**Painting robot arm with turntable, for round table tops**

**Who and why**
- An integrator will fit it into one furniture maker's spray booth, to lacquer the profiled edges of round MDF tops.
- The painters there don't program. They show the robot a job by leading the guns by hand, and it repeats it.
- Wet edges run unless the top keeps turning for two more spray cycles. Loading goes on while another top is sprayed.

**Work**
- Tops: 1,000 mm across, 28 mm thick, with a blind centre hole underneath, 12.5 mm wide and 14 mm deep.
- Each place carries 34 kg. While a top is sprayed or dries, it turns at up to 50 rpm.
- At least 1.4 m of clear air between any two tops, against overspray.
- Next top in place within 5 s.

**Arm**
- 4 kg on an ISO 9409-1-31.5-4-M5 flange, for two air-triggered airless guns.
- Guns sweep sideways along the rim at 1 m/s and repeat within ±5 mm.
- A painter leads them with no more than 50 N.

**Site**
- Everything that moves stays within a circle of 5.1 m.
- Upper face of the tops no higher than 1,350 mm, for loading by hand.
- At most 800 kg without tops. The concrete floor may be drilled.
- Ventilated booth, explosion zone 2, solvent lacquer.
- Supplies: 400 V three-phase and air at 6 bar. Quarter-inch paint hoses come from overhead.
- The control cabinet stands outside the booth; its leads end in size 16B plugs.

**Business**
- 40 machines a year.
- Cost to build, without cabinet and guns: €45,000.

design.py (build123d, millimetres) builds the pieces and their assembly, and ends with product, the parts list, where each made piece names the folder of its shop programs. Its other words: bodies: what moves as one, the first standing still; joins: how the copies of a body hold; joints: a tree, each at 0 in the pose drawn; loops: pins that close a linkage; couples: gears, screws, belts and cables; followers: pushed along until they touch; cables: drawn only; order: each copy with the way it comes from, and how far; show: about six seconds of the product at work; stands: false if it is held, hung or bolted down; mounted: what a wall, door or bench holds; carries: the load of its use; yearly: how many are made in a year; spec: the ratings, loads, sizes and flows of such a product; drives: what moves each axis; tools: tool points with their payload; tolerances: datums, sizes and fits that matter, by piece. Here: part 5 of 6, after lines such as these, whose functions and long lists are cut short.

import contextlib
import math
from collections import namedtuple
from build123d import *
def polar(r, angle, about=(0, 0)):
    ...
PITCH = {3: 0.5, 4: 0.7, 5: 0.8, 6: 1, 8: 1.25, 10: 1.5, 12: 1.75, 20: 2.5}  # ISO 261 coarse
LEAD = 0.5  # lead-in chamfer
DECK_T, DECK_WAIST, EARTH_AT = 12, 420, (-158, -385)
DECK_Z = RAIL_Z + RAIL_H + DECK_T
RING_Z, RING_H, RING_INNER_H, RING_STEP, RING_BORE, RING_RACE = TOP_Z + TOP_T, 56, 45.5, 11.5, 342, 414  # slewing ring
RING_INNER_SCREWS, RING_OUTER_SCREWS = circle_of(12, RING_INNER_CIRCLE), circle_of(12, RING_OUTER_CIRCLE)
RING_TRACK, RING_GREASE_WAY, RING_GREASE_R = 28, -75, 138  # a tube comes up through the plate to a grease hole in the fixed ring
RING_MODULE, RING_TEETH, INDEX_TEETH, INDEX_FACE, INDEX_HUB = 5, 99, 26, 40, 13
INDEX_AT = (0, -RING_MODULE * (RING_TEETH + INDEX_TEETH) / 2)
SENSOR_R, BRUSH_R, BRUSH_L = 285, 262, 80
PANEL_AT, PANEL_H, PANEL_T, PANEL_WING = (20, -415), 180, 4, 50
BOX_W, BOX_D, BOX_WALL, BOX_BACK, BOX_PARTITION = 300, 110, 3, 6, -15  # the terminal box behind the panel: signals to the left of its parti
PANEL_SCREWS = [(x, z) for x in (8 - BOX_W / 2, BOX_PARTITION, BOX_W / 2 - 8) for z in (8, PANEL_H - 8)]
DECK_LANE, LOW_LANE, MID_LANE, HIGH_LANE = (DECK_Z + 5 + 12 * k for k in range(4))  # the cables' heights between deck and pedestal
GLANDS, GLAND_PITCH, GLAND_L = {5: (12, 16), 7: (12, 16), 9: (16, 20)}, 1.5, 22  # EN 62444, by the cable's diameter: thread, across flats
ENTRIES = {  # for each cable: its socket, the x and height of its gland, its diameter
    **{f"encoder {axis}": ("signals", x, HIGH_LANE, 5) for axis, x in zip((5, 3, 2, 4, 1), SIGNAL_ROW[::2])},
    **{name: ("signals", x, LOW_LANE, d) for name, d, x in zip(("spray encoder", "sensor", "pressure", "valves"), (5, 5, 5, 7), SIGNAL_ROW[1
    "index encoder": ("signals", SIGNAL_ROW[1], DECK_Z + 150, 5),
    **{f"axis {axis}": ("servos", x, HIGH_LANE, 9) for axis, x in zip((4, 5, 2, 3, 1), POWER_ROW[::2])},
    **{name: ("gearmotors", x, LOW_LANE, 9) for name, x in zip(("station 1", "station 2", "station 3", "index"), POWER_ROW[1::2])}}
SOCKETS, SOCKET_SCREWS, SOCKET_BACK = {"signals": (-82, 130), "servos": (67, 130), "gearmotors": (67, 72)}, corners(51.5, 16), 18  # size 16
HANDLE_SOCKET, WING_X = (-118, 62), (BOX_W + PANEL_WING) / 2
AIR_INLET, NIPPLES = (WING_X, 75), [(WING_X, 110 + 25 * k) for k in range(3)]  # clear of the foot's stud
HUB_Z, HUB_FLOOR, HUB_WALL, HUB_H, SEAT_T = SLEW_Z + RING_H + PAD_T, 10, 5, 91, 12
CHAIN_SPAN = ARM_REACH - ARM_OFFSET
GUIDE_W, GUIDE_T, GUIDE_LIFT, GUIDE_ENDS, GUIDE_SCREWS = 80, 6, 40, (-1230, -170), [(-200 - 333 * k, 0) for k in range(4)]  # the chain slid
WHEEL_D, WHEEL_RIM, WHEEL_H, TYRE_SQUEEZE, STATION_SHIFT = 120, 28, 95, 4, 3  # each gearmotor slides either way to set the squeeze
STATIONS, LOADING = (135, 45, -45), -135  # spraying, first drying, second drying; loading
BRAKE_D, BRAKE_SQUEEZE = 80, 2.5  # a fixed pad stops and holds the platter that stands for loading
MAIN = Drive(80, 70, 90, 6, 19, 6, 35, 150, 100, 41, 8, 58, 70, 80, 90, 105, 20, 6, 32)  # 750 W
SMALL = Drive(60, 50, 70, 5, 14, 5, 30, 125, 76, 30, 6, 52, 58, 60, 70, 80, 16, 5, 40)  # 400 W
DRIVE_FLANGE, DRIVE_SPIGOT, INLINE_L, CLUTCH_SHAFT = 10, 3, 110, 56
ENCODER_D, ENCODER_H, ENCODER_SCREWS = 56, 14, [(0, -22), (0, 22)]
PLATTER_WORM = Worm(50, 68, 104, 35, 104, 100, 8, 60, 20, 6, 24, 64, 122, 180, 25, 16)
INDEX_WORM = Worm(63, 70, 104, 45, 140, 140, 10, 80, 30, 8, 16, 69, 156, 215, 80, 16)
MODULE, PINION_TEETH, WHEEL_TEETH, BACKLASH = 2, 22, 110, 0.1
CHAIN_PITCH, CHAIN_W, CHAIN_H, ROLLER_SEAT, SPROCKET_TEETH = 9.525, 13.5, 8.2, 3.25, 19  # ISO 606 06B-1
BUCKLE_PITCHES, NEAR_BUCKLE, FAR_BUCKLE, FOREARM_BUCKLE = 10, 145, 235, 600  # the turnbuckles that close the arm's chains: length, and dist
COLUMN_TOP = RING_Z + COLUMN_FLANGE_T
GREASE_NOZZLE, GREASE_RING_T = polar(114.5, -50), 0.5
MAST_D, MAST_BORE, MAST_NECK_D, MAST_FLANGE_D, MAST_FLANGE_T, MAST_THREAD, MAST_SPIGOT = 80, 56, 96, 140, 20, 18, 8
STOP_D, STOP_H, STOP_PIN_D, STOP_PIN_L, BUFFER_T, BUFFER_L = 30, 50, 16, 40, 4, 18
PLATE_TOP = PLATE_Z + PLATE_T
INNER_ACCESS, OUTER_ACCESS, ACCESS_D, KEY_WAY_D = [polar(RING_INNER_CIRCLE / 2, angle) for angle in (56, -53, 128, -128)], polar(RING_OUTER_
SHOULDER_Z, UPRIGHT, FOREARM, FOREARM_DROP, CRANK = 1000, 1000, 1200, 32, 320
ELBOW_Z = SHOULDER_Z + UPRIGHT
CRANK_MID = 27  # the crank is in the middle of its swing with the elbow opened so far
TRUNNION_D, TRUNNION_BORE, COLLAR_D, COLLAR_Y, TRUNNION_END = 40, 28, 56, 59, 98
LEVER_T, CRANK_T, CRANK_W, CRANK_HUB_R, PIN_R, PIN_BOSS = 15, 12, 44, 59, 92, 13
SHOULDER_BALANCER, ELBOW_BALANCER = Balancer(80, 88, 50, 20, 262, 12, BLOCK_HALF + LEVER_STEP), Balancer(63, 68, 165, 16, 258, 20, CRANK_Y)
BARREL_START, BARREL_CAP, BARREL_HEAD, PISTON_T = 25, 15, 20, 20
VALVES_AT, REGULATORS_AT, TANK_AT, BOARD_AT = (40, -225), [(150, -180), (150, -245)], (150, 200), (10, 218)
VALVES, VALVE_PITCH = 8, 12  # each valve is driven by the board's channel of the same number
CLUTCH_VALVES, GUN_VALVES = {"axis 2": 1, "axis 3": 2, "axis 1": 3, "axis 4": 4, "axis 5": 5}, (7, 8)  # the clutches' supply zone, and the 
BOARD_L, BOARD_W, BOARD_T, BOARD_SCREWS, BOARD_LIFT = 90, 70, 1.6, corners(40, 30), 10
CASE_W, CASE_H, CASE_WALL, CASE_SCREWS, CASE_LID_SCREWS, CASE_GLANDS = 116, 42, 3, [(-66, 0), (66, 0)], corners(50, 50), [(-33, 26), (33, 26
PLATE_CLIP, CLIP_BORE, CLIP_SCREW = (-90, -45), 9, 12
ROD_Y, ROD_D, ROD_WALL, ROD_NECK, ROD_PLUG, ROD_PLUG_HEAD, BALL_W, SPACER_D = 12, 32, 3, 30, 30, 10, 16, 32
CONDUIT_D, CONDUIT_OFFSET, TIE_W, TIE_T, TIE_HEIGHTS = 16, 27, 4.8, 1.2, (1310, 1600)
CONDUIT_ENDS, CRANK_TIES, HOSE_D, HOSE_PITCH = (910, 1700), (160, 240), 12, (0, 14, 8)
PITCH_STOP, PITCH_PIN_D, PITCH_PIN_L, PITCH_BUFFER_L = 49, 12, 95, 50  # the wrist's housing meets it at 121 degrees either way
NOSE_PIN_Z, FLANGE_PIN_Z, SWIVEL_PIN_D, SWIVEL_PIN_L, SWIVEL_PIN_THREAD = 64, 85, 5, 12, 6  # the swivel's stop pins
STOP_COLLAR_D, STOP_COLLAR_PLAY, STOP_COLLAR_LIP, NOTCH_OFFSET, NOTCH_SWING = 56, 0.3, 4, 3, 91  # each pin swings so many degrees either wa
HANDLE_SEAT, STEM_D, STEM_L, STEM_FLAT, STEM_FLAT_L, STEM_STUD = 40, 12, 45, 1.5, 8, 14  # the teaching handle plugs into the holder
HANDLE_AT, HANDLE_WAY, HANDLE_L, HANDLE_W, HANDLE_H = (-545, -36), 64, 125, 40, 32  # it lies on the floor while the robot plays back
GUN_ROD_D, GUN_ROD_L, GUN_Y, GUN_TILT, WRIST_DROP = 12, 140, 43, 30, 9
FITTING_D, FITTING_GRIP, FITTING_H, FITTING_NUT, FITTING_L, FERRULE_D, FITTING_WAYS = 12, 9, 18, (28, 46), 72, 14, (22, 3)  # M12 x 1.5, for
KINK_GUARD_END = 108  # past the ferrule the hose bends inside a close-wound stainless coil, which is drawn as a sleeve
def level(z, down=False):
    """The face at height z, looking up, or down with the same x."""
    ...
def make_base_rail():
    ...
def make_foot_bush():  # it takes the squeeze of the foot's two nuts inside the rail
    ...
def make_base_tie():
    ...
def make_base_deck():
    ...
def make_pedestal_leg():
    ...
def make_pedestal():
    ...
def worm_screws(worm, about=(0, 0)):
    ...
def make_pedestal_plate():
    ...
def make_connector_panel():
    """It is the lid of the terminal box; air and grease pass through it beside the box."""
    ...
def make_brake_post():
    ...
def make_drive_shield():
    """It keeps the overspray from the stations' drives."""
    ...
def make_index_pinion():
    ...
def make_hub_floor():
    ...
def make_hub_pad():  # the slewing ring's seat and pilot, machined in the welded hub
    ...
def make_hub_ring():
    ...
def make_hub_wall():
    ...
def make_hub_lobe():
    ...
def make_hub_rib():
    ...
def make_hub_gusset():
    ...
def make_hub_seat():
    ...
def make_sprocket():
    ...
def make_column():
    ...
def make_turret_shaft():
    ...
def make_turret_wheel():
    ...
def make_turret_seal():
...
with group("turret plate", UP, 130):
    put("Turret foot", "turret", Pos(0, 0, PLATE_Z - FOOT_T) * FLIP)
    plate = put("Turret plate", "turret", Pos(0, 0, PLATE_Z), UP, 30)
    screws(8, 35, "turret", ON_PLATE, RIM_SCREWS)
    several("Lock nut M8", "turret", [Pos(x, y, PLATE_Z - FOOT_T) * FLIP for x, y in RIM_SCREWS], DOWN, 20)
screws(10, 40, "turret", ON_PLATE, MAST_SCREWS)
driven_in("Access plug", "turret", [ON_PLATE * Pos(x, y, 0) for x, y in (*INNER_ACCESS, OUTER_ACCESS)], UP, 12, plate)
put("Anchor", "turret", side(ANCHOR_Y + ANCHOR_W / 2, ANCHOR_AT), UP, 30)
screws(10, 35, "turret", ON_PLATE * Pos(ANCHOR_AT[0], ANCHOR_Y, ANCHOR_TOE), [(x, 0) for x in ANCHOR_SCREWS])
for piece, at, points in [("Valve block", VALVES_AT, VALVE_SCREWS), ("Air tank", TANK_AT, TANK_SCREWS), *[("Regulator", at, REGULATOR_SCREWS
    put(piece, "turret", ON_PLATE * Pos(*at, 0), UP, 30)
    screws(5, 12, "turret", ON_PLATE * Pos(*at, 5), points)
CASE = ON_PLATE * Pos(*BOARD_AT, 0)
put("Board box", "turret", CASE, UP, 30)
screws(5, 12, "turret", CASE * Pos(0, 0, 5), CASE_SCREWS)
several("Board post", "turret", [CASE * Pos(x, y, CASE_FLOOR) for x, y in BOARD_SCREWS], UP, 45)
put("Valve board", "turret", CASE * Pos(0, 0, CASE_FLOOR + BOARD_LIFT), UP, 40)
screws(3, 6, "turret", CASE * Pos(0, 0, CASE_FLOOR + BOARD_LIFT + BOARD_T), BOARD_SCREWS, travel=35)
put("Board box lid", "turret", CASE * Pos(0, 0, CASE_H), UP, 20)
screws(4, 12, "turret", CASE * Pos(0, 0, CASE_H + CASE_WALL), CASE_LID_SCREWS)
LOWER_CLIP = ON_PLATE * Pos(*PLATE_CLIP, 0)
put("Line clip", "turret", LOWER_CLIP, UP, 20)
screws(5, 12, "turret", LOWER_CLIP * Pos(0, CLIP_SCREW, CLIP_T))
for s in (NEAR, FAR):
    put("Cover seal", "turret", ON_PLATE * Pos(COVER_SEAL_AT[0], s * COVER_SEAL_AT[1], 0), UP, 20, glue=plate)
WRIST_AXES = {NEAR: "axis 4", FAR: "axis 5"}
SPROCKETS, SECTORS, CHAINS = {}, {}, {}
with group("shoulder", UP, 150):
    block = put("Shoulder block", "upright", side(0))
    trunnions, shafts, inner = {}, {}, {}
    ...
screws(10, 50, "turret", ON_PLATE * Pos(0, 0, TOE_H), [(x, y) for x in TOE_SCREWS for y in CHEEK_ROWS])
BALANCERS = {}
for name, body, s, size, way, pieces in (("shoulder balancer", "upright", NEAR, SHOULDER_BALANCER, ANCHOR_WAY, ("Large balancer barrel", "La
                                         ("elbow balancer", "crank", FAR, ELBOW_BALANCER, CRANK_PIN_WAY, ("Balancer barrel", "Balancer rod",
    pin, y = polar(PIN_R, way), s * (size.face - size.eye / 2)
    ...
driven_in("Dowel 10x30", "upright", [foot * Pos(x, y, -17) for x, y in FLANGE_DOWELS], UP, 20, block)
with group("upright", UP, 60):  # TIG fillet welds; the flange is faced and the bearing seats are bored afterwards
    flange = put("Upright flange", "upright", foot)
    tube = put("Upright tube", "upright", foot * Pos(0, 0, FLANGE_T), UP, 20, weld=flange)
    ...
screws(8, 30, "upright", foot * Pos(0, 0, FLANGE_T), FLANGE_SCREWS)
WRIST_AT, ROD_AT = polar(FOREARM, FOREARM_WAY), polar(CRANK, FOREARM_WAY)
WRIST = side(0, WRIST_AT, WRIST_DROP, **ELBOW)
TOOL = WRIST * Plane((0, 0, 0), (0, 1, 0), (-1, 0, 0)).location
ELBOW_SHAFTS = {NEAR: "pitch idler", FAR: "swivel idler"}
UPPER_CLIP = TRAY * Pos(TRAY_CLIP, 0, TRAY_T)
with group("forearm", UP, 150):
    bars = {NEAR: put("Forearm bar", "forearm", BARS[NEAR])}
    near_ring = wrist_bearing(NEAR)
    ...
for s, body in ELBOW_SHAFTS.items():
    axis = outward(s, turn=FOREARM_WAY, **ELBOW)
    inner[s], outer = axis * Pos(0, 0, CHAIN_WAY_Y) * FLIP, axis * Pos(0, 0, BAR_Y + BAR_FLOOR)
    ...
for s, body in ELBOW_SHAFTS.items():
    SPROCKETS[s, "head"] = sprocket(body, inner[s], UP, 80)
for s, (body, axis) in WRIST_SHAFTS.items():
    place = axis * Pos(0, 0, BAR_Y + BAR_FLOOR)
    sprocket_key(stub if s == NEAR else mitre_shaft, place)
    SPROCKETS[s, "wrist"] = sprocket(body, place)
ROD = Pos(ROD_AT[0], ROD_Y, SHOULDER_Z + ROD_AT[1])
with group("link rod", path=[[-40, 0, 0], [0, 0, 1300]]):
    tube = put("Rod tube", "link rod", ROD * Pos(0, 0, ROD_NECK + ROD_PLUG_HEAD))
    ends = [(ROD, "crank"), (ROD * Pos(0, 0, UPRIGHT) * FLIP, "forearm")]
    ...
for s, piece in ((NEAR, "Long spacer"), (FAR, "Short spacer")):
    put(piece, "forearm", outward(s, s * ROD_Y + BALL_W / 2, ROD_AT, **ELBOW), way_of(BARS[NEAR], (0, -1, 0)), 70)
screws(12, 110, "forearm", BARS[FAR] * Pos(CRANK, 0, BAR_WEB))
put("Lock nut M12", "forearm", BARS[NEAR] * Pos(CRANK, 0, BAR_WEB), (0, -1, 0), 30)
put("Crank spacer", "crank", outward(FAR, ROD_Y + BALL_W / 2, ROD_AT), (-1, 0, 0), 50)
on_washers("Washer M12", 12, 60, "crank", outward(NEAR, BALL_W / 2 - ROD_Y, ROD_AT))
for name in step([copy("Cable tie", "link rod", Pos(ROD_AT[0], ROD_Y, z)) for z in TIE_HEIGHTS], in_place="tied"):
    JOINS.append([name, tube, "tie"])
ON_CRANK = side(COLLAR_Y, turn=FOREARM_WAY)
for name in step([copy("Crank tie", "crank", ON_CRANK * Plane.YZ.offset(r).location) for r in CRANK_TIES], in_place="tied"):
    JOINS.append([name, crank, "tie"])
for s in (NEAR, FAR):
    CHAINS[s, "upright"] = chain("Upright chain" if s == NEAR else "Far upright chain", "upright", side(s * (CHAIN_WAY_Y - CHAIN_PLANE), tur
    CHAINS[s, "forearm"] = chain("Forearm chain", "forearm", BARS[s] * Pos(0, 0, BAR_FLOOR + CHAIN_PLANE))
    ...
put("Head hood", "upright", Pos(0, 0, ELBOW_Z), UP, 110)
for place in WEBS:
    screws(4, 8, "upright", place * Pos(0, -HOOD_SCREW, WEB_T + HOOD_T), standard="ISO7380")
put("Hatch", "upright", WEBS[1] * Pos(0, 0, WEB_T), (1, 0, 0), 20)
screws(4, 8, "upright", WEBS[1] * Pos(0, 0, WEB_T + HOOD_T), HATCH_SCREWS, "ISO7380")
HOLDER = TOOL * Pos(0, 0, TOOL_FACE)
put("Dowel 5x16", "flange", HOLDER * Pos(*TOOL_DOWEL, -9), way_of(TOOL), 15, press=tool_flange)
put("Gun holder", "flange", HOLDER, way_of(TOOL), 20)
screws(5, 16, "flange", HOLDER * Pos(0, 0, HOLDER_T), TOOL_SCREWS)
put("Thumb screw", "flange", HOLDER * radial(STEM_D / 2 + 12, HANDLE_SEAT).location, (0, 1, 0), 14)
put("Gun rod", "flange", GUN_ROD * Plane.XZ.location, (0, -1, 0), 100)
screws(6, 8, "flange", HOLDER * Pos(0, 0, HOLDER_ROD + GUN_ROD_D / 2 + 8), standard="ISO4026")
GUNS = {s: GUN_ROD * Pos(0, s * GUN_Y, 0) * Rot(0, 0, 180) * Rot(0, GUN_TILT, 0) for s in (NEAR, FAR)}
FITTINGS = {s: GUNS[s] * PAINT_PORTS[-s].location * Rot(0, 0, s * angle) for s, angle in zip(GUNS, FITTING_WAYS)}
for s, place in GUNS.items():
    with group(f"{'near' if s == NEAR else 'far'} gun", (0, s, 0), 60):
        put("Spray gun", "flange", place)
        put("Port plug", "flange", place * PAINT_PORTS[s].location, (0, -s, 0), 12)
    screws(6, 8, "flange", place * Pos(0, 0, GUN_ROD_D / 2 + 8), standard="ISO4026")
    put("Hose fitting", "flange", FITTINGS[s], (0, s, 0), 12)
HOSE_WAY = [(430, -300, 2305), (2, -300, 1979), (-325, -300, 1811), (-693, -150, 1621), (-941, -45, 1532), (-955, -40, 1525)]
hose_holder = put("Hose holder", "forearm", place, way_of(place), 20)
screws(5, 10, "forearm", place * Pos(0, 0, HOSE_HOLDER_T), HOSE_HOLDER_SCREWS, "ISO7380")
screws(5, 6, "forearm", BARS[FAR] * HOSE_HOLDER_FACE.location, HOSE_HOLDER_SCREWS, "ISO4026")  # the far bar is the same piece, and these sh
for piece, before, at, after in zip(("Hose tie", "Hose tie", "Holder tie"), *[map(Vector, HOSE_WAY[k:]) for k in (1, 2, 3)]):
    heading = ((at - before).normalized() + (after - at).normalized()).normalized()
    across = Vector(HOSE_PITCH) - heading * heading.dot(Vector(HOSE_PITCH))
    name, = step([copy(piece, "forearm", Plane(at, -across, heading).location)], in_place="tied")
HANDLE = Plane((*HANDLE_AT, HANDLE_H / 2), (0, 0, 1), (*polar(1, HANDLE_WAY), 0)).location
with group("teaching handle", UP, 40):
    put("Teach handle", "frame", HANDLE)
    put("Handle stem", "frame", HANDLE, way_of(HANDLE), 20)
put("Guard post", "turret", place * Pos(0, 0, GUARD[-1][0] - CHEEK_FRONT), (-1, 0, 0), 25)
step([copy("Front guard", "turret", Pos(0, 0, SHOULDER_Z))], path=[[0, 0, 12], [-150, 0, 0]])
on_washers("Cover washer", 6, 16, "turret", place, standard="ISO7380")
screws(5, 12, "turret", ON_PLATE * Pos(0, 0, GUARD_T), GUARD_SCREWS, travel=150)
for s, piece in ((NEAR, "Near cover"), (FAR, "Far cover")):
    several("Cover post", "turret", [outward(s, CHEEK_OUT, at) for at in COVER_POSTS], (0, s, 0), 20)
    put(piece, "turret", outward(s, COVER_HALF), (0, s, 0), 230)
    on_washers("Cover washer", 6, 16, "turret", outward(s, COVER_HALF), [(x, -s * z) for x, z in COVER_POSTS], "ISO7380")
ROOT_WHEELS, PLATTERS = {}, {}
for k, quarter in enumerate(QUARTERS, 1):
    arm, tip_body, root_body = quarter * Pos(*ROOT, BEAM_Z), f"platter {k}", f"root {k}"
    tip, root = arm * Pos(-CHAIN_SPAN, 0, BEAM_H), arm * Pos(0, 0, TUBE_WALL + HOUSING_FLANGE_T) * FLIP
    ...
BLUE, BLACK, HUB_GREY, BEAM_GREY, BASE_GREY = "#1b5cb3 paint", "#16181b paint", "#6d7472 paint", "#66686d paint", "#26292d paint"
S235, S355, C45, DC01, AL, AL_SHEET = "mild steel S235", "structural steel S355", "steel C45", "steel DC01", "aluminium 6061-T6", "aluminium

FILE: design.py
MADE = {
    (S235, BASE_GREY): ["Base rail", "Foot bush", "Base tie", "Base deck", "Pedestal leg", "Pedestal plate", "Connector panel", "Column"],
    ("cast iron", "#5f615b paint"): ["Pedestal"],
    (S235, HUB_GREY): ["Hub floor", "Hub pad", "Hub ring", "Hub wall", "Hub lobe", "Hub rib", "Hub gusset", "Hub seat"],
    (S235, "#8d918e paint"): ["Drive shield"],
    (S235, BEAM_GREY): ["Beam", "Beam cap", "Root shoe"],
    (DC01, BLACK): ["Root cover"],
    (DC01, BLUE): ["Turret foot"],
    (S235, "zinc steel"): ["End washer", "Gear washer", "Bearing retainer", "Stop dog"],
    (S355, "blackened steel"): ["Crank", "Balancer lever"],
    (S355, BLACK): ["Anchor"],
    (C45, "blackened steel"): ["Index pinion", "Pinion", "Sector", "Turret wheel", "Sprocket", "Turret shaft", "Spindle", "Shoulder trunnion", "Shoulder shaft", "Near sleeve", "Far sleeve",
                               "Elbow trunnion", "Elbow shaft", "Pitch shaft", "Mitre shaft", "Tool flange", "Spindle spacer", "Mitre spacer", "Long spacer", "Short spacer", "Crank spacer", "Stop post", "Brake post", "Handle stem"],
    ("stainless steel 304", "stainless steel"): ["Gun rod", "Centring pin"],
    (AL, "aluminium"): ["Root wheel", "Encoder housing", "Turret pinion cage", "Arm pinion cage", "Cover post", "Guard post"],
    (AL, "#a0a59f paint"): ["Spindle housing", "Post socket"],
    (AL, "#82877f paint"): ["Post", "Platter"],
    (AL, BLACK): ["Cheek", "Shoulder block", "Gun holder"],
    (AL, "#767d7c paint"): ["Rod tube", "Rod plug"],
    (AL, BLUE): ["Turret plate", "Upright flange", "Upright tube", "Upright collar", "Head cheek", "Head web", "Rear web", "Forearm bar", "Rung", "Elbow cap", "Wrist housing", "Wrist nose"],
    (AL_SHEET, BLUE): ["Front guard", "Head hood", "Hatch", "Wrist plate", "Forearm web", "Hose holder"],
    (AL_SHEET, BLACK): ["Chain cover"],
    ("HDPE", "#1b5cb3 plastic"): ["Near cover", "Far cover"],
    ("rubber EPDM", "black rubber"): ["Platter mat"],
    ("rubber NBR", "#55584f rubber"): ["Cover seal"],
    ("acetal (POM)", "white plastic"): ["Cable sleeve", "Chain guide"],
    ("acetal (POM)", "black plastic"): ["Stop collar"],
    ("felt", "grey felt"): ["Turret seal", "Spindle seal"],
    ("FR4", "green plastic"): ["Valve board"]}
PIECES = {name: {"folder": name.lower().replace(" ", "_"), "material": material, "finish": finish} for (material, finish), names in MADE.items() for name in names}


def thread(d, start, end, male=False, pitch=None):
    return {"male": male, "d": d, "pitch": pitch or PITCH[d], "from": list(start), "to": list(end)}


def tapped_at(face, points, d, depth, pitch=None):
    return [thread(d, face.from_local_coords((x, y, 0)), face.from_local_coords((x, y, -depth)), pitch=pitch) for x, y in points]


def buy(piece, name, grams=None, finish="steel", material="steel", threads=()):
    PIECES[piece] = {"bought": name, "finish": finish, "material": material, **({"grams": grams} if grams else {}), **({"threads": list(threads)} if threads else {})}


EX = "Ex II 3G, IP65"
for piece, (standard, d, length) in SCREWS.items():
    PIECES[piece] = {"bought": f"{standard} M{d}x{length}"}
for piece, name in {"Nut M20": "ISO4032 M20", **{f"Lock nut M{d}": f"ISO7040 M{d}" for d in (5, 8, 12)}, "Thin nut M12": "ISO4035 M12", "Coupling nut": "ISO4035 M12x1.5", **{f"Washer M{d}": f"ISO7089 M{d}" for d in (6, 12, 20)}}.items():
    PIECES[piece] = {"bought": name}
PIECES["Button screw M6x16"]["finish"] = BLUE  # the covers' screws
PIECES["Cap screw M8x35"]["finish"] = "blackened steel"
for piece in (p for p in PLACES if p.startswith("Dowel ")):
    PIECES[piece] = {"bought": "ISO2338 " + piece[6:]}
for piece in (p for p in PLACES if p.startswith("Key ")):
    buy(piece, f"parallel key DIN 6885 {'B' if piece in ('Key 6x6x14', 'Key 5x5x12') else 'A'} {piece[4:]}")
for size in ("6801", "6804", "6005"):
    for ring in ("inner", "outer"):
        PIECES[f"Bearing {size} {ring}"] = {"bought": f"BEARING {size}"}
for size, name, grams in (("6910", "sealed ball bearing 61910-2RS", 135), ("3004", "sealed double-row angular contact ball bearing 3004-2RS", 90), ("5013", "sealed crossed roller bearing CRBH 5013", 290),
                          ("6008", "sealed ball bearing 6008-2RS", 190), ("32016", "tapered roller bearing 32016 X", 1270), ("4903", "sealed needle roller bearing NA 4903-2RS", 40)):
    buy(f"Bearing {size} inner", name, round(0.4 * grams))
    buy(f"Bearing {size} outer", name, round(0.6 * grams))
for kind, size, name, grams in (("Main", MAIN, "brushless servo motor 750 W 400 V, 2.39 N m, 3000 rpm, with brake, thermal protector and absolute encoder", (2500, 600)),
                                ("Wrist", SMALL, "brushless servo motor 400 W 400 V, 1.27 N m, 3000 rpm, with brake, thermal protector and absolute encoder", (1400, 300))):
    buy(f"{kind} servo case", f"{name}, {EX}", grams[0], BLACK, "aluminium")
    buy(f"{kind} servo rotor", f"{name}, {EX}", grams[1])
for kind, size, inline, name, grams in (("Inline", MAIN, True, "planetary gearbox, size 80, 32:1", (1500, 250, 850)), ("Main", MAIN, False, "right-angle planetary gearbox, size 80, 32:1", (3200, 300, 1500)),
                                        ("Wrist", SMALL, False, "right-angle planetary gearbox, size 60, 40:1", (1200, 150, 550))):
    face = motor_face(size, inline)
    buy(f"{kind} gearbox case", name, grams[0], "aluminium", "aluminium", tapped_at(face, servo_screws(size), size.screw, -14))
    buy(f"{kind} gearbox input", name, grams[1])
    buy(f"{kind} gearbox output", name, grams[2])
for kind, size, name, grams in (("Main", MAIN, "tooth clutch 160 N m, spring applied, released by air at 6 bar, with a stepped shaft 20 and 17", (1400, 450, 680)), ("Wrist", SMALL, "tooth clutch 60 N m, spring applied, released by air at 6 bar", (700, 250, 270))):
    buy(f"{kind} clutch case", name, grams[0], "aluminium", "aluminium", tapped_at(level(DRIVE_SPIGOT), ENCODER_SCREWS, 3, 10))
    buy(f"{kind} clutch input", name, grams[1])
    buy(f"{kind} clutch output", name, grams[2])
for kind, worm, name, grams in (("Platter", PLATTER_WORM, f"worm gearbox 25:1 with motor 0.18 kW 400 V, 1400 rpm, with thermal protector, {EX}", (5200, 1100, 800)),
                                ("Carousel", INDEX_WORM, f"worm gearbox 80:1 with a torque limiter of 185 N m in its wheel, and brake motor 0.75 kW 400 V, 1400 rpm, with thermal protector, {EX}", (14500, 3000, 2500))):
    threads = tapped_at(level(0), worm_screws(worm), worm.screw, DRIVE_FLANGE + 2) + (tapped_at(worm_foot(worm), ENCODER_SCREWS, 3, 10) if worm.stub else [])
    buy(f"{kind} gearmotor case", name, grams[0], "#3c403e paint", "aluminium", threads)
    buy(f"{kind} gearmotor rotor", name, grams[1])
    buy(f"{kind} gearmotor output", name, grams[2])
buy("Encoder case", f"absolute ring encoder 17 bit, multi-turn, SIL 2, 24 V, bore 20, {EX}", 70, "black plastic", "aluminium")
buy("Encoder hub", f"absolute ring encoder 17 bit, multi-turn, SIL 2, 24 V, bore 20, {EX}", 20)
buy("Slewing ring inner", "ball slewing bearing 414, sealed, external teeth m5 z99", 13500, threads=tapped_at(RING_GREASE_PORT, [(0, 0)], 6, 10))
buy("Slewing ring outer", "ball slewing bearing 414, sealed, external teeth m5 z99", 17500, threads=tapped_at(level(RING_H), RING_OUTER_SCREWS, 12, 24))
buy("Levelling foot", "levelling foot 110, M20, with a lug for an anchor M16", 1400, "blackened steel", threads=[thread(20, (0, 0, 19), (0, 0, 150), True)])
buy("Locknut", "self-locking shaft nut KM16, M80x2", 400, threads=[thread(MAST_D, (0, 0, 0), (0, 0, 15), pitch=2)])
buy("Swivel pin", f"slotted headless screw with shank ISO 2342 M{SWIVEL_PIN_D}x{SWIVEL_PIN_L}, 45H", 2, "blackened steel", threads=[thread(SWIVEL_PIN_D, (0, 0, 0), (0, 0, -SWIVEL_PIN_THREAD), True)])
buy("Access plug", f"blanking plug for a hole of {ACCESS_D}", 6, "black rubber", "rubber")

for piece, pin, length, grams in (("Turret buffer", STOP_D, BUFFER_L, 10), ("Arm buffer", STOP_PIN_D, BUFFER_L, 6), ("Elbow buffer", STOP_PIN_D, CRANK_T, 4), ("Wrist buffer", PITCH_PIN_D, PITCH_BUFFER_L, 12)):
    buy(piece, f"polyurethane tube {pin + 2 * BUFFER_T} x {BUFFER_T}, cut to {length}", grams, "black rubber", "rubber")
buy("Brake pad", f"cellular polyurethane ring {BRAKE_D} x {STOP_D} x {WHEEL_RIM}", 70, "#b5541c rubber", "rubber")
buy("Snap ring", "snap ring for bores SB 42", 3, "blackened steel", "spring steel")
PIECES["Snap ring"]["flexible"] = True
buy("Grease ring", "Nilos ring for the tapered roller bearing 32016 X", 28, "zinc steel")
buy("Grease nipple", "bulkhead grease nipple M6, for 4 mm tube", 4, "zinc steel", threads=[thread(6, (0, 0, 0), (0, 0, -10), True)])
buy("Grease union", "straight union M6, for 4 mm tube", 6, "brass", "brass", [thread(6, (0, 0, 0), (0, 0, -7), True)])
buy("Grease nozzle", "grease nozzle M6 x 45, for 4 mm tube", 9, "brass", "brass", [thread(6, (0, 0, 0), (0, 0, -10), True)])
buy("Thumb screw", "knurled thumb screw DIN 653 M5x12", 12, "stainless steel", threads=[thread(5, (0, 0, 0), (0, 0, -12), True)])
buy("Guide post", f"hexagon spacer M6 x {GUIDE_LIFT}, female at both ends", 21, "zinc steel", threads=[t for end in (level(0, True), level(GUIDE_LIFT)) for t in tapped_at(end, [(0, 0)], 6, 15)])
buy("Earth brush", "carbon earthing brush in a sprung holder M12x1, set 2 into its stroke of 4", 45, "brass", "brass", [thread(12, (0, 0, 3), (0, 0, BRUSH_L), True, 1)])
buy("Line clip", f"cable clip {CLIP_BORE} for a screw M5", 2, "black plastic", "PA6")
buy("Rivet nut M6", "blind rivet nut M6, flush head, for walls of 3 to 5", 4, "zinc steel", threads=[thread(6, (0, 0, -6), (0, 0, -15))])
buy("Clamping washer M8", "hardened clamping washer DIN 6340 M8, 23 x 4", 10, "blackened steel")
buy("Board post", f"hexagon spacer M3 x {BOARD_LIFT}, male and female", 2, "brass", "brass", [thread(3, (0, 0, 0), (0, 0, -4), True), *tapped_at(level(BOARD_LIFT), [(0, 0)], 3, 7.2)])
# A turnbuckle stands in for ten pitches, and takes up 20 mm; in the whole range of the wrist it stays on the straight run.
for piece, span, buckle in (("Upright chain", UPRIGHT, BUCKLE_PITCHES), ("Far upright chain", UPRIGHT, BUCKLE_PITCHES), ("Forearm chain", FOREARM, BUCKLE_PITCHES), ("Beam chain", CHAIN_SPAN, 0)):
    pitches = round(2 * span / CHAIN_PITCH + SPROCKET_TEETH)
    buy(piece, f"roller chain 06B-1, {pitches - buckle} links, closed by a {'turnbuckle M6 with locknuts' if buckle else 'connecting link'}", round(0.41 * pitches * CHAIN_PITCH), "blackened steel")
buy("Mitre gear", "hardened mitre gear m1.5 z24, bore 14 with keyway", 60)
buy("Rod end", "rod end M12 male, bore 12", 65, threads=[thread(12, (20, 0, 0), (54, 0, 0), True)])
buy("Rod end ball", "rod end M12 male, bore 12", 22)
buy("Drive wheel", "drive wheel 120 x 28, cellular polyurethane tyre 25 thick, bore 20 with keyway", 310, "aluminium", "aluminium", [thread(6, (-20, 0, TYRE_HUB / 2), (-10, 0, TYRE_HUB / 2))])
buy("Drive tyre", "drive wheel 120 x 28, cellular polyurethane tyre 25 thick, bore 20 with keyway", 130, "#b5541c rubber", "rubber")
for piece in ("Cable tie", "Crank tie", "Hose tie", "Holder tie"):
    buy(piece, "cable tie 200 x 4.8", 1, "white plastic", "PA6")
    PIECES[piece]["flexible"] = True
for piece, finish in (("Cover washer", BLUE), ("Guide washer", "zinc steel")):
    buy(piece, "large washer ISO 7093 M6, 18 x 1.6", 3, finish)
for cylinder, grams in zip(BALANCERS.values(), ((1300, 900, 32), (1100, 600, 40))):
    size, (barrel, piston, screw) = cylinder["size"], cylinder["pieces"]
    name = f"low-friction air cylinder {size.bore} x {size.stroke}, rod {size.rod}, 10 bar, with eyes"
    buy(barrel, name, grams[0], "aluminium", "aluminium")
    buy(piston, name, grams[1])
    buy(screw, f"shoulder screw 12 x {size.eye}, M10 x 11", grams[2], "blackened steel", threads=[thread(10, (0, 0, -size.eye), (0, 0, -size.eye - 11), True)])
buy("Valve block", f"valve terminal, eight 3/2 valves 24 V 1 W in two supply zones of five and three, {EX}", 700, "grey plastic", "aluminium")
buy("Regulator", f"precision air regulator 0.5 to 8 bar, relieving, with through supply ports and a pressure switch 24 V, {EX}", 300, "black plastic", "aluminium")
buy("Air tank", "air reservoir 0.5 l, 16 bar", 600, "stainless steel")
buy("Socket", f"bulkhead connector size 16B with a keyed crimp insert of 40 contacts 500 V 16 A, or of 72 for signals, {EX}", 260, "grey paint", "aluminium")
buy("Handle socket", f"bulkhead socket M12x1.5, 8 contacts, 24 V, {EX}", 20, "brass", "brass", [thread(12, (0, 0, 0), (0, 0, -14), True, 1.5)])
buy("Terminal box", f"terminal box {BOX_W} x {PANEL_H} x {BOX_D} with gasket, partition, earth bar, earth stud and tapped entries, Ex e IP66", 1900, BASE_GREY, "aluminium",
    tapped_at(BOX_FRONT, PANEL_SCREWS, 5, 12) + [t for d, (size, _) in GLANDS.items() for t in tapped_at(BOX_REAR, glands_for(d), size, BOX_BACK, GLAND_PITCH)])
for d, (size, _) in GLANDS.items():
    buy(f"Cable gland {d}", f"cable gland M{size}x{GLAND_PITCH} with strain relief, for a cable of {d}, Ex e IP66", 2 * size - 6, "chrome", "brass", [thread(size, (0, 0, 0), (0, 0, -BOX_BACK), True, GLAND_PITCH)])
name = f"die-cast box {CASE_W} x {CASE_W} x {CASE_H + CASE_WALL} with gasketed lid and two glands, Ex nR IP66"
buy("Board box", name, 330, "grey paint", "aluminium", tapped_at(level(CASE_H), CASE_LID_SCREWS, 4, 12) + tapped_at(level(CASE_FLOOR), BOARD_SCREWS, 3, 5))
buy("Board box lid", name, 110, "grey paint", "aluminium")
buy("Teach handle", f"grip with three-position enabling switch, trigger and stop button, 24 V, {EX}", 280, "#7d8588 plastic", "PA6", tapped_at(level(0), [(0, 0)], 10, STEM_STUD + 3))
buy("Air coupling", "air bulkhead coupling M12x1.5, 8 mm tube", 45, "brass", "brass", [thread(12, (0, 0, 0), (0, 0, -14), True, 1.5)])
buy("Station sensor", f"inductive proximity switch M12x1, 24 V, {EX}", 40, "brass", "brass", [thread(12, (0, 0, 0), (0, 0, 80), True, 1)])
buy("Table top", "MDF table top 1000 x 28, the workpiece", None, "#ece3cc paint", "MDF")
PIECES["Table top"]["prop"] = True
buy("Sensor nut", "thin nut M12x1", 4, "brass", "brass", [thread(12, (0, 0, 0), (0, 0, 4), pitch=1)])
buy("Spray gun", "automatic airless spray gun, 250 bar, air triggered", 550, "#8d9ba5 paint", "aluminium",
    [thread(6, (0, 0, GUN_TOP), (0, 0, GUN_ROD_D / 2)), *[t for port in PAINT_PORTS.values() for t in tapped_at(port, [(0, 0)], FITTING_D, FITTING_GRIP + 3, 1.5)]])
for piece, name, grams in (("Hose fitting", "swivel elbow M12x1.5 with the swaged end and kink guard of a 1/4 inch paint hose, 250 bar", 110), ("Port plug", "screw plug DIN 906 M12x1.5", 6)):
    buy(piece, name, grams, "stainless steel", "stainless steel", [thread(FITTING_D, (0, 0, 0), (0, 0, -FITTING_GRIP), True, 1.5)])

# ================================================================ joints and drives
ACROSS = [0, 1, 0]
JOINTS, COUPLES, LOOPS, DRIVES = [], [], [], []


def hinge(name, on, at, axis, moves=None, **more):
    JOINTS.append({"name": name, "type": "hinge", "on": on, "moves": moves or name, "at": list(at), "axis": list(axis), **more})


def couple(follows, drive, between, **more):
    COUPLES.append({"follows": follows, "drive": drive, "between": list(between), **more})


SHOULDER_AT, ELBOW_AT = (0, 0, SHOULDER_Z), (0, 0, ELBOW_Z)
# In playback the controller keeps the wrist off the table tops and the carousel, and the guns off the hose holder; led by hand, that is up to the painter; the carousel's gears run only while the booth's interlocked fence is shut.
# Led by hand, axes 1 to 4 end on polyurethane buffers a degree or two past their ranges. The crank has two pairs: against the turret, and against the upright for the elbow's own angle.
# The crank's angle is the shoulder's plus the elbow's, so the shoulder has its whole range with the elbow in mid swing.
# The swivel ends two degrees past its range, on the stop collar: that stands between flange and nose, so it holds whatever the other axes do.
hinge("turret", "frame", (0, 0, COLUMN_TOP), UP, range=[-60, 60])
hinge("shoulder", "turret", SHOULDER_AT, ACROSS, "upright", range=[-45, 45], after={"elbow": CRANK_MID})
hinge("elbow", "upright", ELBOW_AT, ACROSS, "forearm", range=[CRANK_MID - 45, CRANK_MID + 45])
hinge("wrist pitch", "forearm", spot(WRIST), ACROSS, "wrist", range=[end - FOREARM_DROP + WRIST_DROP for end in (-120, 120)])
hinge("wrist swivel", "wrist", spot(HOLDER), way_of(TOOL), "flange", range=[-180, 180])
hinge("stop collar", "wrist", spot(HOLDER), way_of(TOOL), range=[-NOTCH_SWING, NOTCH_SWING])
FOLLOWERS = [{"joint": "stop collar", "between": [stop_collar, flange_pin], "pushed": True}]
hinge("carousel", "frame", (0, 0, HUB_Z), DOWN)
hinge("crank", "turret", (0, COLLAR_Y, SHOULDER_Z), ACROSS)
hinge("link rod", "crank", spot(ROD), ACROSS)
LOOPS.append({"between": ["link rod", "forearm"], "at": spot(ROD, (0, 0, UPRIGHT)), "axis": ACROSS})
# At 6 bar the shoulder's balancer pulls with 2830 N, 216 N m at a lean of 45 degrees; the elbow's pushes with 1870 N, 172 N m on a level forearm.
# With its guns the arm asks 151 and 117 N m, for which both regulators are set to 4.1 bar; with the rated load 165 and 145 N m, or 4.5 and 5.1 bar.
# If the air fails, the clutches engage and the brakes hold the arm.
for name, cylinder in BALANCERS.items():
    hinge(name, "turret", spot(cylinder["barrel"]), ACROSS)
    size = cylinder["size"]
    stroke = [BARREL_START + BARREL_CAP + size.rod_l + out - cylinder["length"] for out in (0, size.stroke)]
    JOINTS.append({"name": name + " rod", "type": "slide", "on": name, "moves": name + " rod", "at": spot(cylinder["barrel"], (barrel_end(size), 0, 0)), "axis": way_of(cylinder["barrel"], (1, 0, 0)), "range": stroke})
    LOOPS.append({"between": [name + " rod", cylinder["body"]], "at": spot(cylinder["eye"]), "axis": ACROSS})

# The near chains tilt the wrist; the far chains turn the flange through the mitre gears.
hinge("mitre", "wrist", spot(WRIST), ACROSS)
couple("mitre", "wrist swivel", (first_mitre, second_mitre), ratio=-1)
for s, joint in ((NEAR, "wrist pitch"), (FAR, "mitre")):
    hinge(ELBOW_SHAFTS[s], "forearm", ELBOW_AT, ACROSS)
    couple(ELBOW_SHAFTS[s], joint, (SPROCKETS[s, "elbow"], SPROCKETS[s, "wrist"]), belt=CHAINS[s, "forearm"])
    hinge(WRIST_AXES[s] + " shaft", "upright", SHOULDER_AT, ACROSS)
    couple(WRIST_AXES[s] + " shaft", ELBOW_SHAFTS[s], (SPROCKETS[s, "shoulder"], SPROCKETS[s, "head"]), belt=CHAINS[s, "upright"])
for name, joint, wheel, axis in (("axis 1", "turret", "Turret wheel-1", UP), ("axis 2", "shoulder", SECTORS[NEAR], ACROSS), ("axis 3", "crank", SECTORS[FAR], ACROSS)):
    hinge(name + " shaft", UNITS[name]["on"], spot(UNITS[name]["face"]), axis)
    couple(name + " shaft", joint, (UNITS[name]["pinion"], wheel), ratio=-WHEEL_TEETH / PINION_TEETH)
# Main axes: 2.39 N m x 32 x 5 x 0.9. Their peaks, and the wrist's ratings, are the drives' current limits, set to what stops, keys and mitre gears bear.
for name, joint, rated, peak, speed, more in (("axis 1", "turret", 340, 500, 60, {}), ("axis 2", "shoulder", 340, 500, 60, {}), ("axis 3", "elbow", 340, 450, 60, {"with": "shoulder"}),
                                              ("axis 4", "wrist pitch", 20, 30, 240, {"with": "elbow"}), ("axis 5", "wrist swivel", 12, 14, 240, {"with": "wrist pitch"})):
    unit = UNITS[name]
    hinge(name + " rotor", unit["on"], spot(unit["motor"]), way_of(unit["motor"]))
    couple(name + " rotor", name + " shaft", unit["gears"][:0:-1], ratio=unit["size"].ratio, unit=True)
    DRIVES.append({"joint": joint, "by": unit["servo"], "rated": rated, "peak": peak, "speed": speed, "brake": True, **more})


def worm_joints(name):
    unit = UNITS[name]
    axis = unit["face"] * worm_axis(unit["worm"]).location
    hinge(name + " shaft", "frame", spot(unit["face"]), UP)
    hinge(name + " rotor", "frame", spot(axis), way_of(axis))
    couple(name + " rotor", name + " shaft", unit["parts"][1:], ratio=unit["worm"].ratio, unit=True)
    return unit["parts"][:2]


couple("index shaft", "carousel", ("Index pinion-1", "Slewing ring outer-1"), ratio=RING_TEETH / INDEX_TEETH)
# The torque limiter slips at 700 N m on the ring, whatever the brake does: 1 rad/s2 with full arms, 0.18 g at the platters.
DRIVES.append({"joint": "carousel", "by": worm_joints("index"), "rated": 400, "peak": 700, "speed": 27, "brake": True})
# A tyre drives whichever arm stands at its station, and lets go when the carousel moves on; each is coupled here to the arm that it meets first
# The cellular tyre is the spring: squeezed by 4 it presses with about 550 N and grips up to about 26 N m; a loaded platter asks 7 to reach 56 rpm on its inverter's ramp of 5 s.
# The platters carry round work, so only their speed is controlled. At the loading station the pad brakes with about 10 N m.
for k, (tip, root) in PLATTERS.items():
    hinge(f"platter {k}", "carousel", spot(tip), UP)
    hinge(f"root {k}", "carousel", spot(root), UP)
    couple(f"root {k}", f"platter {k}", (SPROCKETS[f"root {k}"], SPROCKETS[f"platter {k}"]), belt=CHAINS[k])
    if k <= len(STATIONS):  # the fourth station is for loading, and has no drive
        couple(f"station {k} shaft", f"root {k}", (UNITS[f"station {k}"]["tyre"], ROOT_WHEELS[k]), friction=True)
        DRIVES.append({"joint": f"platter {k}", "by": worm_joints(f"station {k}"), "rated": 15, "peak": 22, "speed": 336})

# ================================================================ cables and hoses
# The cabinet outside the booth takes 400 V three-phase at 16 A; its cables end at the three sockets of the connector panel.
# Each of the machine's cables enters the box behind it by a gland of its own, and its cores are crimped straight into a socket's contacts; only screens and earth cores go to the earth bar.
# The ventilated booth is zone 2: every electric part is Ex II 3G, or lies in a closed box that is.
# 565 V DC bus, five servo drives -> upper right socket (35 of 40 contacts) -> one hybrid cable each (4 x 1 mm2, brake pair, position pair, which also carries the winding's temperature):
#     axes 1 to 3, 2.4 A rated and limited to 3.5, 3.5 and 3.15 A; axes 4 and 5, 1.3 A rated and limited to 0.85 and 0.4 A. Each brake takes 24 V 0.4 A from its drive's brake output.
# 400 V, four inverters -> lower right socket (22 of 40) -> 4 x 1 mm2 with a pair for the thermal protector, and for the carousel another for its brake: carousel 1.9 A, three stations 0.6 A each.
#     Every motor's thermal protector trips its drive, and each drive has its own breaker.
# 24 V 5 A supply -> left socket (68 of 72) -> five joint encoders, the carousel's and the spray station's (0.1 A each, BiSS to the drives' second input), the station sensor (0.2 A, PNP input),
#     the balancers' two pressure switches, the teaching handle's socket, and the control cable to the valve board (eight outputs of 42 mA; the clutches' rail feeds valves 1 to 5, the guns' rail valves 6 to 8, each fused 1 A).
#     The carousel's inverter positions by its encoder, which tells the arms apart; the sensor confirms each station.
# A two-channel safety controller reads the key selector, the gate switch, the stop buttons on console and handle, the handle's three-position enabling switch and the pressure switches:
#     automatic, gate shut and handle unplugged:  drives enabled; guns' rail on; clutches' rail off, so that no fault of the board can release an axis;
#     teach, gate open or shut:  servos, carousel and drying stations in safe torque off, brakes on. Only while the enabling switch is held in its middle position and both balancers
#         have their pressure are both rails on, and does the spray station turn its top, at a safely limited speed (SLS, 15 rpm, watched by the encoder on its gearbox).
#         The handle's trigger fires the guns, and is recorded with the five joints and the top's turning, which keeps step with the path in playback;
#     off, a stop button, or the gate opened in automatic:  both rails off at once; the drives ramp down within 1 s (SS1), then torque off and brakes on.
#     Each drive compares its motor's encoder with its joint's, and stops the machine if a clutch slips or has not engaged.
# Air at 6 bar -> coupling -> tank -> valve block (clutches, triggers) and two regulators (balancers). Paint comes from a pump overhead.
# The box's earth stud goes to a screw of its own on the deck, and every motor has an earth core. The work is earthed through mat, post, spindle, brush, beam, hub and a second brush;
#     the guns through the braid of their hoses and a lead of their own.
CABLES = []
POWER, EARTH, SIGNAL, AIR, TRIGGER, PAINT = "#d9701a rubber", "#b7b82a rubber", "#3f8a45 rubber", "#3b7fd1 plastic", "black plastic", "#e0b012 rubber"
BEND = 3.3  # radius of a bend, in diameters


def on_bodies(way):
    """A name in the list says which body carries the points after it."""
    for item in way:
        if isinstance(item, str):
            body = item
        else:
            yield body, Vector(tuple(item))


def cable(d, finish, points):
    CABLES.append({"d": d, "finish": finish, "through": [[body, [round(v, 2) for v in at], [round(v, 4) for v in heading.normalized()]] for body, at, heading in points]})


def laid(d, finish, *way):
    """Straight runs with round corners."""
    bodies, at = zip(*on_bodies(way))
    runs = [(b - a).normalized() for a, b in zip(at, at[1:])]
    points = [(bodies[0], at[0], runs[0])]
    for body, corner, before, after in zip(bodies[1:], at[1:], runs, runs[1:]):
        leg = BEND * d * math.tan(math.radians(before.get_angle(after) / 2))
        points += [(body, corner - before * leg, before), (body, corner + after * leg, after)] if leg > 0.1 else [(body, corner, after)]
    cable(d, finish, points + [(bodies[-1], at[-1], runs[-1])])


def hung(d, finish, first, last, *way):
    """A free curve that starts and ends in the given directions."""
    bodies, at = zip(*on_bodies(way))
    headings = [(b - a).normalized() + (c - b).normalized() for a, b, c in zip(at, at[1:], at[2:])]
    cable(d, finish, zip(bodies, at, [Vector(tuple(first)), *headings, Vector(tuple(last))]))


def from_panel(name, end=-250):
    """From its contacts in a socket, out through its gland, and on to y = end."""
    socket, x, lane, _ = ENTRIES[name]
    middle, high = SOCKETS[socket]
    row = {LOW_LANE: -1, HIGH_LANE: 0}.get(lane, 1)
    start, turn = ((middle + x) / 2, high + 10 * row), 42 if row else 54
    inside = [(start[0], SOCKET_BACK, start[1]), (start[0], turn, start[1]), (x, turn + 22, lane - DECK_Z)]
    return ["frame", *[spot(PANEL, at) for at in inside], (PANEL_AT[0] + x, end, lane)]


def from_wing(at, back, lane):
    """From a fitting beside the box, down into a lane so far behind the panel."""
    return ["frame", *[spot(PANEL, (at[0], y, z)) for y, z in ((10, at[1]), (back - 30, at[1]), (back, lane - DECK_Z), (BOX_D + 25, lane - DECK_Z))]]


def in_shaft(angle, z, r=20):
    return (*polar(r, angle), z)


def up_the_shaft(name, angle, top, end, *foot):
    """From the box through the hollow turret shaft, in which the bundle twists; foot: the way from its lane to under the shaft."""
    return [*from_panel(name, end), *foot, in_shaft(angle, 300), "turret", in_shaft(angle, top)]


def into(place, point, axis, straight):
    """The last straight into a plug; axis is the way in which the plug faces."""
    end = Vector(*spot(place, point))
    return [end + Vector(*way_of(place, axis)) * straight, end]


def to_servo(name, straight=36):
    return into(UNITS[name]["motor"], servo_plug(UNITS[name]["size"]), UP, straight)


def to_gearmotor(name):
    return into(UNITS[name]["face"], worm_gland(UNITS[name]["worm"]), (-1, 0, 0), 36)


def to_clutch(name):
    return into(UNITS[name]["face"], clutch_port(UNITS[name]["size"]), (-1, 0, 0), 16)


def to_encoder(name, straight):
    return into(ENCODERS[name], (ENCODER_D / 2, 0, ENCODER_H / 2), (1, 0, 0), straight)


def from_valve(number, z):
    x, y = VALVES_AT[0] + VALVE_PITCH * (number - (VALVES + 1) / 2), VALVES_AT[1] + 30
    return ["turret", (x, y, PLATE_TOP + 18), (x, y + 16, PLATE_TOP + 18), (x, y + 50, z)]


x, z = PANEL_AT[0] + HANDLE_SOCKET[0], DECK_Z + HANDLE_SOCKET[1]
laid(4, "grey rubber", "frame", *[(x, PANEL_AT[1] + y, high) for y, high in ((14, z), (34, z), (34, DECK_Z + SOCKETS["signals"][1] - 10), (SOCKET_BACK, DECK_Z + SOCKETS["signals"][1] - 10))])
hung(5, "#a9aba8 rubber", (0, -1, 0), way_of(HANDLE), "frame", (x, PANEL_AT[1] - 16, z), (x + 4, -475, z - 15), (-80, -515, 80), (-66, -485, 20), (-62, -440, 6), (-66, -400, 4), (-110, -250, 3), (-260, 20, 2.5), (-382, 74, 2.5), (-585, 108, 2.5),
     (-720, -30, 2.5), (-705, -220, 3), (-640, -225, 9), spot(HANDLE, (0, 0, -HANDLE_L - 16)))  # the handle's lead is 6 m long, and is drawn shorter

laid(9, POWER, *from_panel("axis 1", -190), (125, -115, HIGH_LANE), (125, -115, 290), *to_servo("axis 1", 65))
laid(9, POWER, *up_the_shaft("axis 2", -45, 772, -150, in_shaft(-45, HIGH_LANE, 70)), (62, -135, 772), (62, -135, 921), *to_servo("axis 2", 108))
laid(9, POWER, *up_the_shaft("axis 3", 45, 772, -200, (80, -40, HIGH_LANE), in_shaft(45, HIGH_LANE, 90)), (62, 135, 772), *to_servo("axis 3", 108))
laid(9, POWER, *up_the_shaft("axis 4", -135, 772, -190, in_shaft(-135, HIGH_LANE, 70)), (-20, -150, 772), (-107, -217, 815), *to_servo("axis 4"))
laid(9, POWER, *up_the_shaft("axis 5", 135, 772, -190, in_shaft(135, HIGH_LANE, 70)), (-20, 135, 772), (-104, 164, 812), (-104, 164, 1032), *to_servo("axis 5"))
laid(9, POWER, *from_panel("station 1", -265), (39, -215, DECK_LANE), (39, 120, DECK_LANE), (-110, 310, DECK_LANE), (-300, 300, 190), (-454, 393, 290), *to_gearmotor("station 1"))
laid(9, POWER, *from_panel("station 2", -265), (71, -215, DECK_LANE), (90, 330, DECK_LANE), (393, 454, 250), *to_gearmotor("station 2"))
laid(9, POWER, *from_panel("station 3", -265), (103, -215, DECK_LANE), (103, -110, DECK_LANE), (300, -110, DECK_LANE), (393, -196, 250), *to_gearmotor("station 3"))
laid(9, POWER, *from_panel("index", -245), (135, -245, 200), (159, -260, 380), *to_gearmotor("index"))

laid(5, SIGNAL, *from_panel("encoder 1", -265), (-10, -220, MID_LANE), (132, -72, MID_LANE), *to_encoder("axis 1", 44))
laid(5, SIGNAL, *up_the_shaft("encoder 2", -8, 790, -265, (-62, -220, MID_LANE), in_shaft(-8, MID_LANE, 55)), (75, -50, 790), (75, -93, 800), *to_encoder("axis 2", 70))
laid(5, SIGNAL, *up_the_shaft("encoder 3", 8, 790, -265, (-88, -220, MID_LANE), in_shaft(8, MID_LANE, 50)), (75, 50, 790), (75, 93, 800), *to_encoder("axis 3", 70))
laid(5, SIGNAL, *up_the_shaft("encoder 4", -72, 785, -265, (-36, -220, MID_LANE), in_shaft(-72, MID_LANE, 110)), (12, -114, 785), (90, -114, 800), *to_encoder("axis 4", 62))
laid(5, SIGNAL, *up_the_shaft("encoder 5", 72, 785, -265, (-114, -220, MID_LANE), in_shaft(72, MID_LANE, 70)), (12, 114, 785), (90, 114, 800), *to_encoder("axis 5", 62))
corner, plug = to_encoder("index", 73)
laid(5, SIGNAL, *from_panel("index encoder", -258), (corner.X, -258, corner.Z), corner, plug)
laid(5, SIGNAL, *from_panel("spray encoder", 260), (-180, 328, 170), *to_encoder("station 1", 70))
laid(5, SIGNAL, *from_panel("sensor", 130), (0, SENSOR_R, LOW_LANE), (0, SENSOR_R, HUB_Z - 82))
laid(5, SIGNAL, *up_the_shaft("pressure", 170, 760, -100, in_shaft(170, LOW_LANE, 60)), (60, -28, 760), (120, -60, 746), (120, -112, 746), (160, -132, 735), (160, REGULATORS_AT[0][1] + 20, 735))
laid(5, SIGNAL, "turret", (160, REGULATORS_AT[0][1] - 20, 735), (160, REGULATORS_AT[1][1] + 20, 735))
inlet, outlet = ([spot(CASE, (x, y, z)) for x in (-102, -16)] for y, z in CASE_GLANDS)
laid(7, "grey rubber", *up_the_shaft("valves", 102, 752, -100, in_shaft(102, LOW_LANE, 90)), (-4, 134, 748), (-92, 134, 722), *inlet)
laid(7, "grey rubber", "turret", *outlet[::-1], (-92, 205, 748), (-90, 150, 750), (-36, 118, 750), (-36, -115, 750), (-62, -160, 722), (-62, VALVES_AT[1], 722), (VALVES_AT[0] - 50, VALVES_AT[1], 722))
laid(4, EARTH, "frame", (PANEL_AT[0] - BOX_W / 2, -320, DECK_Z + 30), (-172, -320, DECK_Z + 30), (-172, -356, DECK_Z + 8), (EARTH_AT[0] - 3, EARTH_AT[1] + 5, DECK_Z + 3))
laid(5, EARTH, "frame", (EARTH_AT[0] - 7, EARTH_AT[1] - 4, DECK_Z), (-170, -400, 150), (-155, -330, 345), (INDEX_AT[0] - INDEX_WORM.half - 2, -320, 365))  # earth bond

GREASED = (  # the gears of axis 1, its bearings, and the slewing ring
    [(*GREASE_NOZZLE, 330), *into(PLACES["Grease nozzle"][0], (0, 0, 14), UP, 39)],
    [(0, -125, 345), *into(PLACES["Grease union"][0], (0, 0, 14), UP, 39)],
    [(*polar(RING_GREASE_R, RING_GREASE_WAY), 360), *into(PLACES["Grease union"][1], (0, 0, 14), UP, RING_BORE / 2 + LEAD - 14 - RING_GREASE_R)])
for k, (at, way) in enumerate(zip(NIPPLES, GREASED)):
    lane, riser = MID_LANE + 6 * k, (156 + 2 * k, -79 - 13 * k)
    laid(4, "white plastic", *from_wing(at, 70 + 20 * k, lane), (180, -250, lane), (*riser, lane), (*riser, way[0][2]), *way)

TANK_Z = PLATE_TOP + 46
laid(8, AIR, *from_wing(AIR_INLET, 62, LOW_LANE), (0, 0, LOW_LANE), (0, 0, 300), "turret", (0, 0, 752), (60, 28, 752), (112, 50, TANK_Z), (112, 96, TANK_Z), (136, TANK_AT[1] - 71, TANK_Z))
laid(8, AIR, "turret", (TANK_AT[0] + 38, 200, TANK_Z), (218, 200, TANK_Z), (246, 130, 724), (246, 60, 712), (246, -110, 712), (222, -180, 724), (REGULATORS_AT[0][0] + 21, -180, 724))
laid(6, AIR, "turret", (150, REGULATORS_AT[0][1] - 20, 724), (150, REGULATORS_AT[1][1] + 20, 724))
laid(6, AIR, "turret", (REGULATORS_AT[1][0] - 21, -245, 724), (VALVES_AT[0] + 50, -245, 724))
PORTS = (barrel_end(SHOULDER_BALANCER) - 25, BARREL_START + 10)  # the shoulder's balancer is fed at its rod end, the elbow's at its cap end; the other ends breathe through filters
for (name, cylinder), (x, y), along, turn, z, slack in zip(BALANCERS.items(), REGULATORS_AT, PORTS, (89, 97), (735, 738), ((125, -20, 752), (170, -10, 728))):
    port = into(cylinder["barrel"], (along, cylinder["size"].outside / 2, 0), (0, 1, 0), 24)
    laid(6, AIR, "turret", (x - 21, y + 12, z), (turn, y + 12, z), (turn, -125, 768), (turn, -72, 768), slack, name, *port)
CLUTCH_LINES = {  # the height to which each climbs from the valve block, and its way on
    "axis 2": (760, [(-2, -112, 760), (-101, -128, 800)]),
    "axis 3": (743, [(10, -112, 743), (-26, -60, 743), (-26, 116, 743), (-50, 132, 812), (-101, 132, 825)]),
    "axis 1": (745, [(22, -60, 745), in_shaft(-100, 745), in_shaft(-100, 690), "frame", in_shaft(-100, 340), (40, -48, 325), (75, 62, 325), (132, 78, 380)]),
    "axis 4": (755, [(78, -151, 790), (78, -151, 940)]),
    "axis 5": (743, [(46, -60, 743), (82, 60, 743), (82, 112, 743), (78, 151, 790), (78, 151, 940)])}
for name, (z, way) in CLUTCH_LINES.items():
    laid(4, AIR, *from_valve(CLUTCH_VALVES[name], z), *way, *to_clutch(name))

# The trigger lines follow crank, link rod and forearm, with a free loop at each joint: 480 from the plate's clip to the crank, which is 405 away at most;
# about 240 round the outside of the lower pin; and 275 from the conduit to the forearm's clip, which is 240 away at most. The conduit lies wholly on the link rod.
CONDUIT_X = ROD_AT[0] - CONDUIT_OFFSET
laid(CONDUIT_D, "#4a4e4d rubber", "link rod", *[(CONDUIT_X, ROD_Y, z) for z in CONDUIT_ENDS])
for s, valve in zip((NEAR, FAR), GUN_VALVES):
    aside = lambda *points: [(x, y + 2 * s, z) for x, y, z in points]
    before, after = aside(*[spot(LOWER_CLIP, (x, 0, CLIP_Z)) for x in (30, -6)])
    start = from_valve(valve, 745)
    x = start[-1][0]
    laid(4, TRIGGER, *start, (x, -78, 745), (x, before[1], 728), (-35, before[1], 728), before, after)
    hung(4, TRIGGER, (-1, 0, 0), way_of(GUNS[s], (1, 0, 0)), "turret", after, *aside((-128, -45, 730), (-185, -48, 820), (-208, -45, 915), (-180, -25, 985)),
         "crank", *aside((-132, 10, 992), (-112, 36, 952)), *[spot(ON_CRANK, (r + way, 2 * s, CRANK_T + 2.2)) for r in CRANK_TIES for way in (-12, 12)],
         "link rod", *aside((-250, 34, 802), (-290, 22, 798), (-303, ROD_Y, 850), *[(CONDUIT_X, ROD_Y, z) for z in (CONDUIT_ENDS[0] - 10, CONDUIT_ENDS[0] + 20, *CONDUIT_ENDS[1:], 1770)]),
         "forearm", *aside((-310, 10, 1838), (-342, 6, 1838), (-362, 2, 1782), *[spot(UPPER_CLIP, (x, 0, CLIP_Z)) for x in (-10, 10, 210)]), (-800, 6 * s, 1565), (-905, 6 * s, 1518), (-1030, 8 * s, 1520),
         "flange", (-1170, 14 * s, 1482 + 4 * s), (-1262, 20 * s, 1462 + 4 * s), (-1280, 42 * s, 1492), (-1215, 62 * s, 1500), (-1130, 52 * s, 1428), (-1120, GUN_Y * s, 1375), spot(GUNS[s], GUN_AIR))

# Two braided 1/4 inch paint hoses and the guns' earth lead hang from the ceiling; their upper ends, which the booth holds, are put on the frame
# Past the last tie each hose has a free loop of 446 beside the wrist. Its ferrule is 353 from the tie at most, and it bends on 40 or more in every pose of the wrist.
TAILS = {NEAR: [(-1007, -42, 1497), (-1090, -106, 1495), (-1105, -128, 1451), "flange", (-1066, -100, 1361), (-1078, -89, 1331)],
         FAR: [(-981, -17, 1510), (-995, 13, 1488), (-976, 106, 1441), (-982, 130, 1403), "flange", (-1010, 132, 1375)]}
for s, tail in TAILS.items():
    drop = [Vector(at) + Vector(HOSE_PITCH) * s / 2 for at in HOSE_WAY]
    guard, ferrule = (spot(FITTINGS[s], (x, 0, FITTING_H)) for x in (KINK_GUARD_END, FITTING_L))
    hung(HOSE_D, PAINT, (-0.7, 0, -0.7), way_of(FITTINGS[s], (-1, 0, 0)), "frame", *drop[:2], "forearm", *drop[2:], *tail, guard)
    CABLES[-1]["through"].append(["flange", ferrule, way_of(FITTINGS[s], (-1, 0, 0))])
    laid(FERRULE_D, "stainless steel", "flange", guard, ferrule)  # the kink guard, over the hose's end
hung(4, "white plastic", (-0.7, 0, -0.7), (0, 1, 0), "frame", (400, -300, 2315), (-20, -300, 1995), "forearm", HOSE_WAY[2], (-510, -228, 1690), *HOSE_WAY[3:], (-1004, -36, 1510), (-1094, -100, 1506), (-1117, -128, 1452),
     "flange", (-1086, -112, 1374), (-1140, -102, 1338), spot(GUNS[NEAR], (0, GUN_HALF, GUN_AXIS)))


def copies(piece, shape):
    return [place * shape for place in PLACES[piece]]


if __name__ == "__main__":
    assembly = Compound(children=[
        *copies("Base deck", make_base_deck()),  # Base deck
        *copies("Base rail", make_base_rail()),  # Base rail
        *copies("Base tie", make_base_tie()),  # Base tie
        *copies("Foot bush", make_foot_bush()),  # Foot bush
        *copies("Connector panel", make_connector_panel()),  # Connector panel
        *copies("Drive shield", make_drive_shield()),  # Drive shield
        *copies("Pedestal leg", make_pedestal_leg()),  # Pedestal leg
        *copies("Pedestal", make_pedestal()),  # Pedestal
        *copies("Pedestal plate", make_pedestal_plate()),  # Pedestal plate
        *copies("Column", make_column()),  # Column
        *copies("Pinion", make_pinion()),  # Pinion
        *copies("Turret pinion cage", make_turret_pinion_cage()),  # Turret pinion cage
        *copies("Arm pinion cage", make_arm_pinion_cage()),  # Arm pinion cage
        *copies("Turret shaft", make_turret_shaft()),  # Turret shaft
        *copies("Turret wheel", make_turret_wheel()),  # Turret wheel
        *copies("Turret seal", make_turret_seal()),  # Turret seal
        *copies("Stop dog", make_stop_dog()),  # Stop dog
        *copies("Cable sleeve", make_cable_sleeve()),  # Cable sleeve
        *copies("Stop post", make_stop_post()),  # Stop post
        *copies("Brake post", make_brake_post()),  # Brake post
        *copies("Index pinion", make_index_pinion()),  # Index pinion
        *copies("Hub floor", make_hub_floor()),  # Hub floor
        *copies("Hub pad", make_hub_pad()),  # Hub pad
        *copies("Hub ring", make_hub_ring()),  # Hub ring
        *copies("Hub wall", make_hub_wall()),  # Hub wall
        *copies("Hub lobe", make_hub_lobe()),  # Hub lobe
        *copies("Hub rib", make_hub_rib()),  # Hub rib
        *copies("Hub gusset", make_hub_gusset()),  # Hub gusset
        *copies("Hub seat", make_hub_seat()),  # Hub seat
        *copies("Turret foot", make_turret_foot()),  # Turret foot
        *copies("Turret plate", make_turret_plate()),  # Turret plate
        *copies("Anchor", make_anchor()),  # Anchor
        *copies("Valve board", make_valve_board()),  # Valve board
        *copies("Shoulder block", make_shoulder_block()),  # Shoulder block
        *copies("Sprocket", make_sprocket()),  # Sprocket
        *copies("Shoulder trunnion", make_shoulder_trunnion()),  # Shoulder trunnion
        *copies("Shoulder shaft", make_shoulder_shaft()),  # Shoulder shaft
        *copies("Balancer lever", make_balancer_lever()),  # Balancer lever
        *copies("Near sleeve", make_near_sleeve()),  # Near sleeve
        *copies("Sector", make_sector()),  # Sector
        *copies("Crank", make_crank()),  # Crank
        *copies("Far sleeve", make_far_sleeve()),  # Far sleeve
        *copies("Cheek", make_cheek()),  # Cheek
        *copies("Encoder housing", make_encoder_housing()),  # Encoder housing
        *copies("Upright flange", make_upright_flange()),  # Upright flange
        *copies("Upright tube", make_upright_tube()),  # Upright tube
        *copies("Upright collar", make_upright_collar()),  # Upright collar
        *copies("Head cheek", make_head_cheek()),  # Head cheek
        *copies("Head web", make_head_web()),  # Head web
        *copies("Rear web", make_rear_web()),  # Rear web
        *copies("Forearm bar", make_forearm_bar()),  # Forearm bar
        *copies("Elbow trunnion", make_elbow_trunnion()),  # Elbow trunnion
        *copies("Elbow shaft", make_elbow_shaft()),  # Elbow shaft
        *copies("Wrist housing", make_wrist_housing()),  # Wrist housing
        *copies("Bearing retainer", make_bearing_retainer()),  # Bearing retainer
        *copies("Mitre shaft", make_mitre_shaft()),  # Mitre shaft
        *copies("Mitre spacer", make_mitre_spacer()),  # Mitre spacer
        *copies("Pitch shaft", make_pitch_shaft()),  # Pitch shaft
        *copies("Wrist nose", make_wrist_nose()),  # Wrist nose
        *copies("Tool flange", make_tool_flange()),  # Tool flange
        *copies("Stop collar", make_stop_collar()),  # Stop collar
        *copies("Gear washer", make_gear_washer()),  # Gear washer
        *copies("Rung", make_rung()),  # Rung
        *copies("Forearm web", make_forearm_web()),  # Forearm web
        *copies("Hose holder", make_hose_holder()),  # Hose holder
        *copies("Rod tube", make_rod_tube()),  # Rod tube
        *copies("Rod plug", make_rod_plug()),  # Rod plug
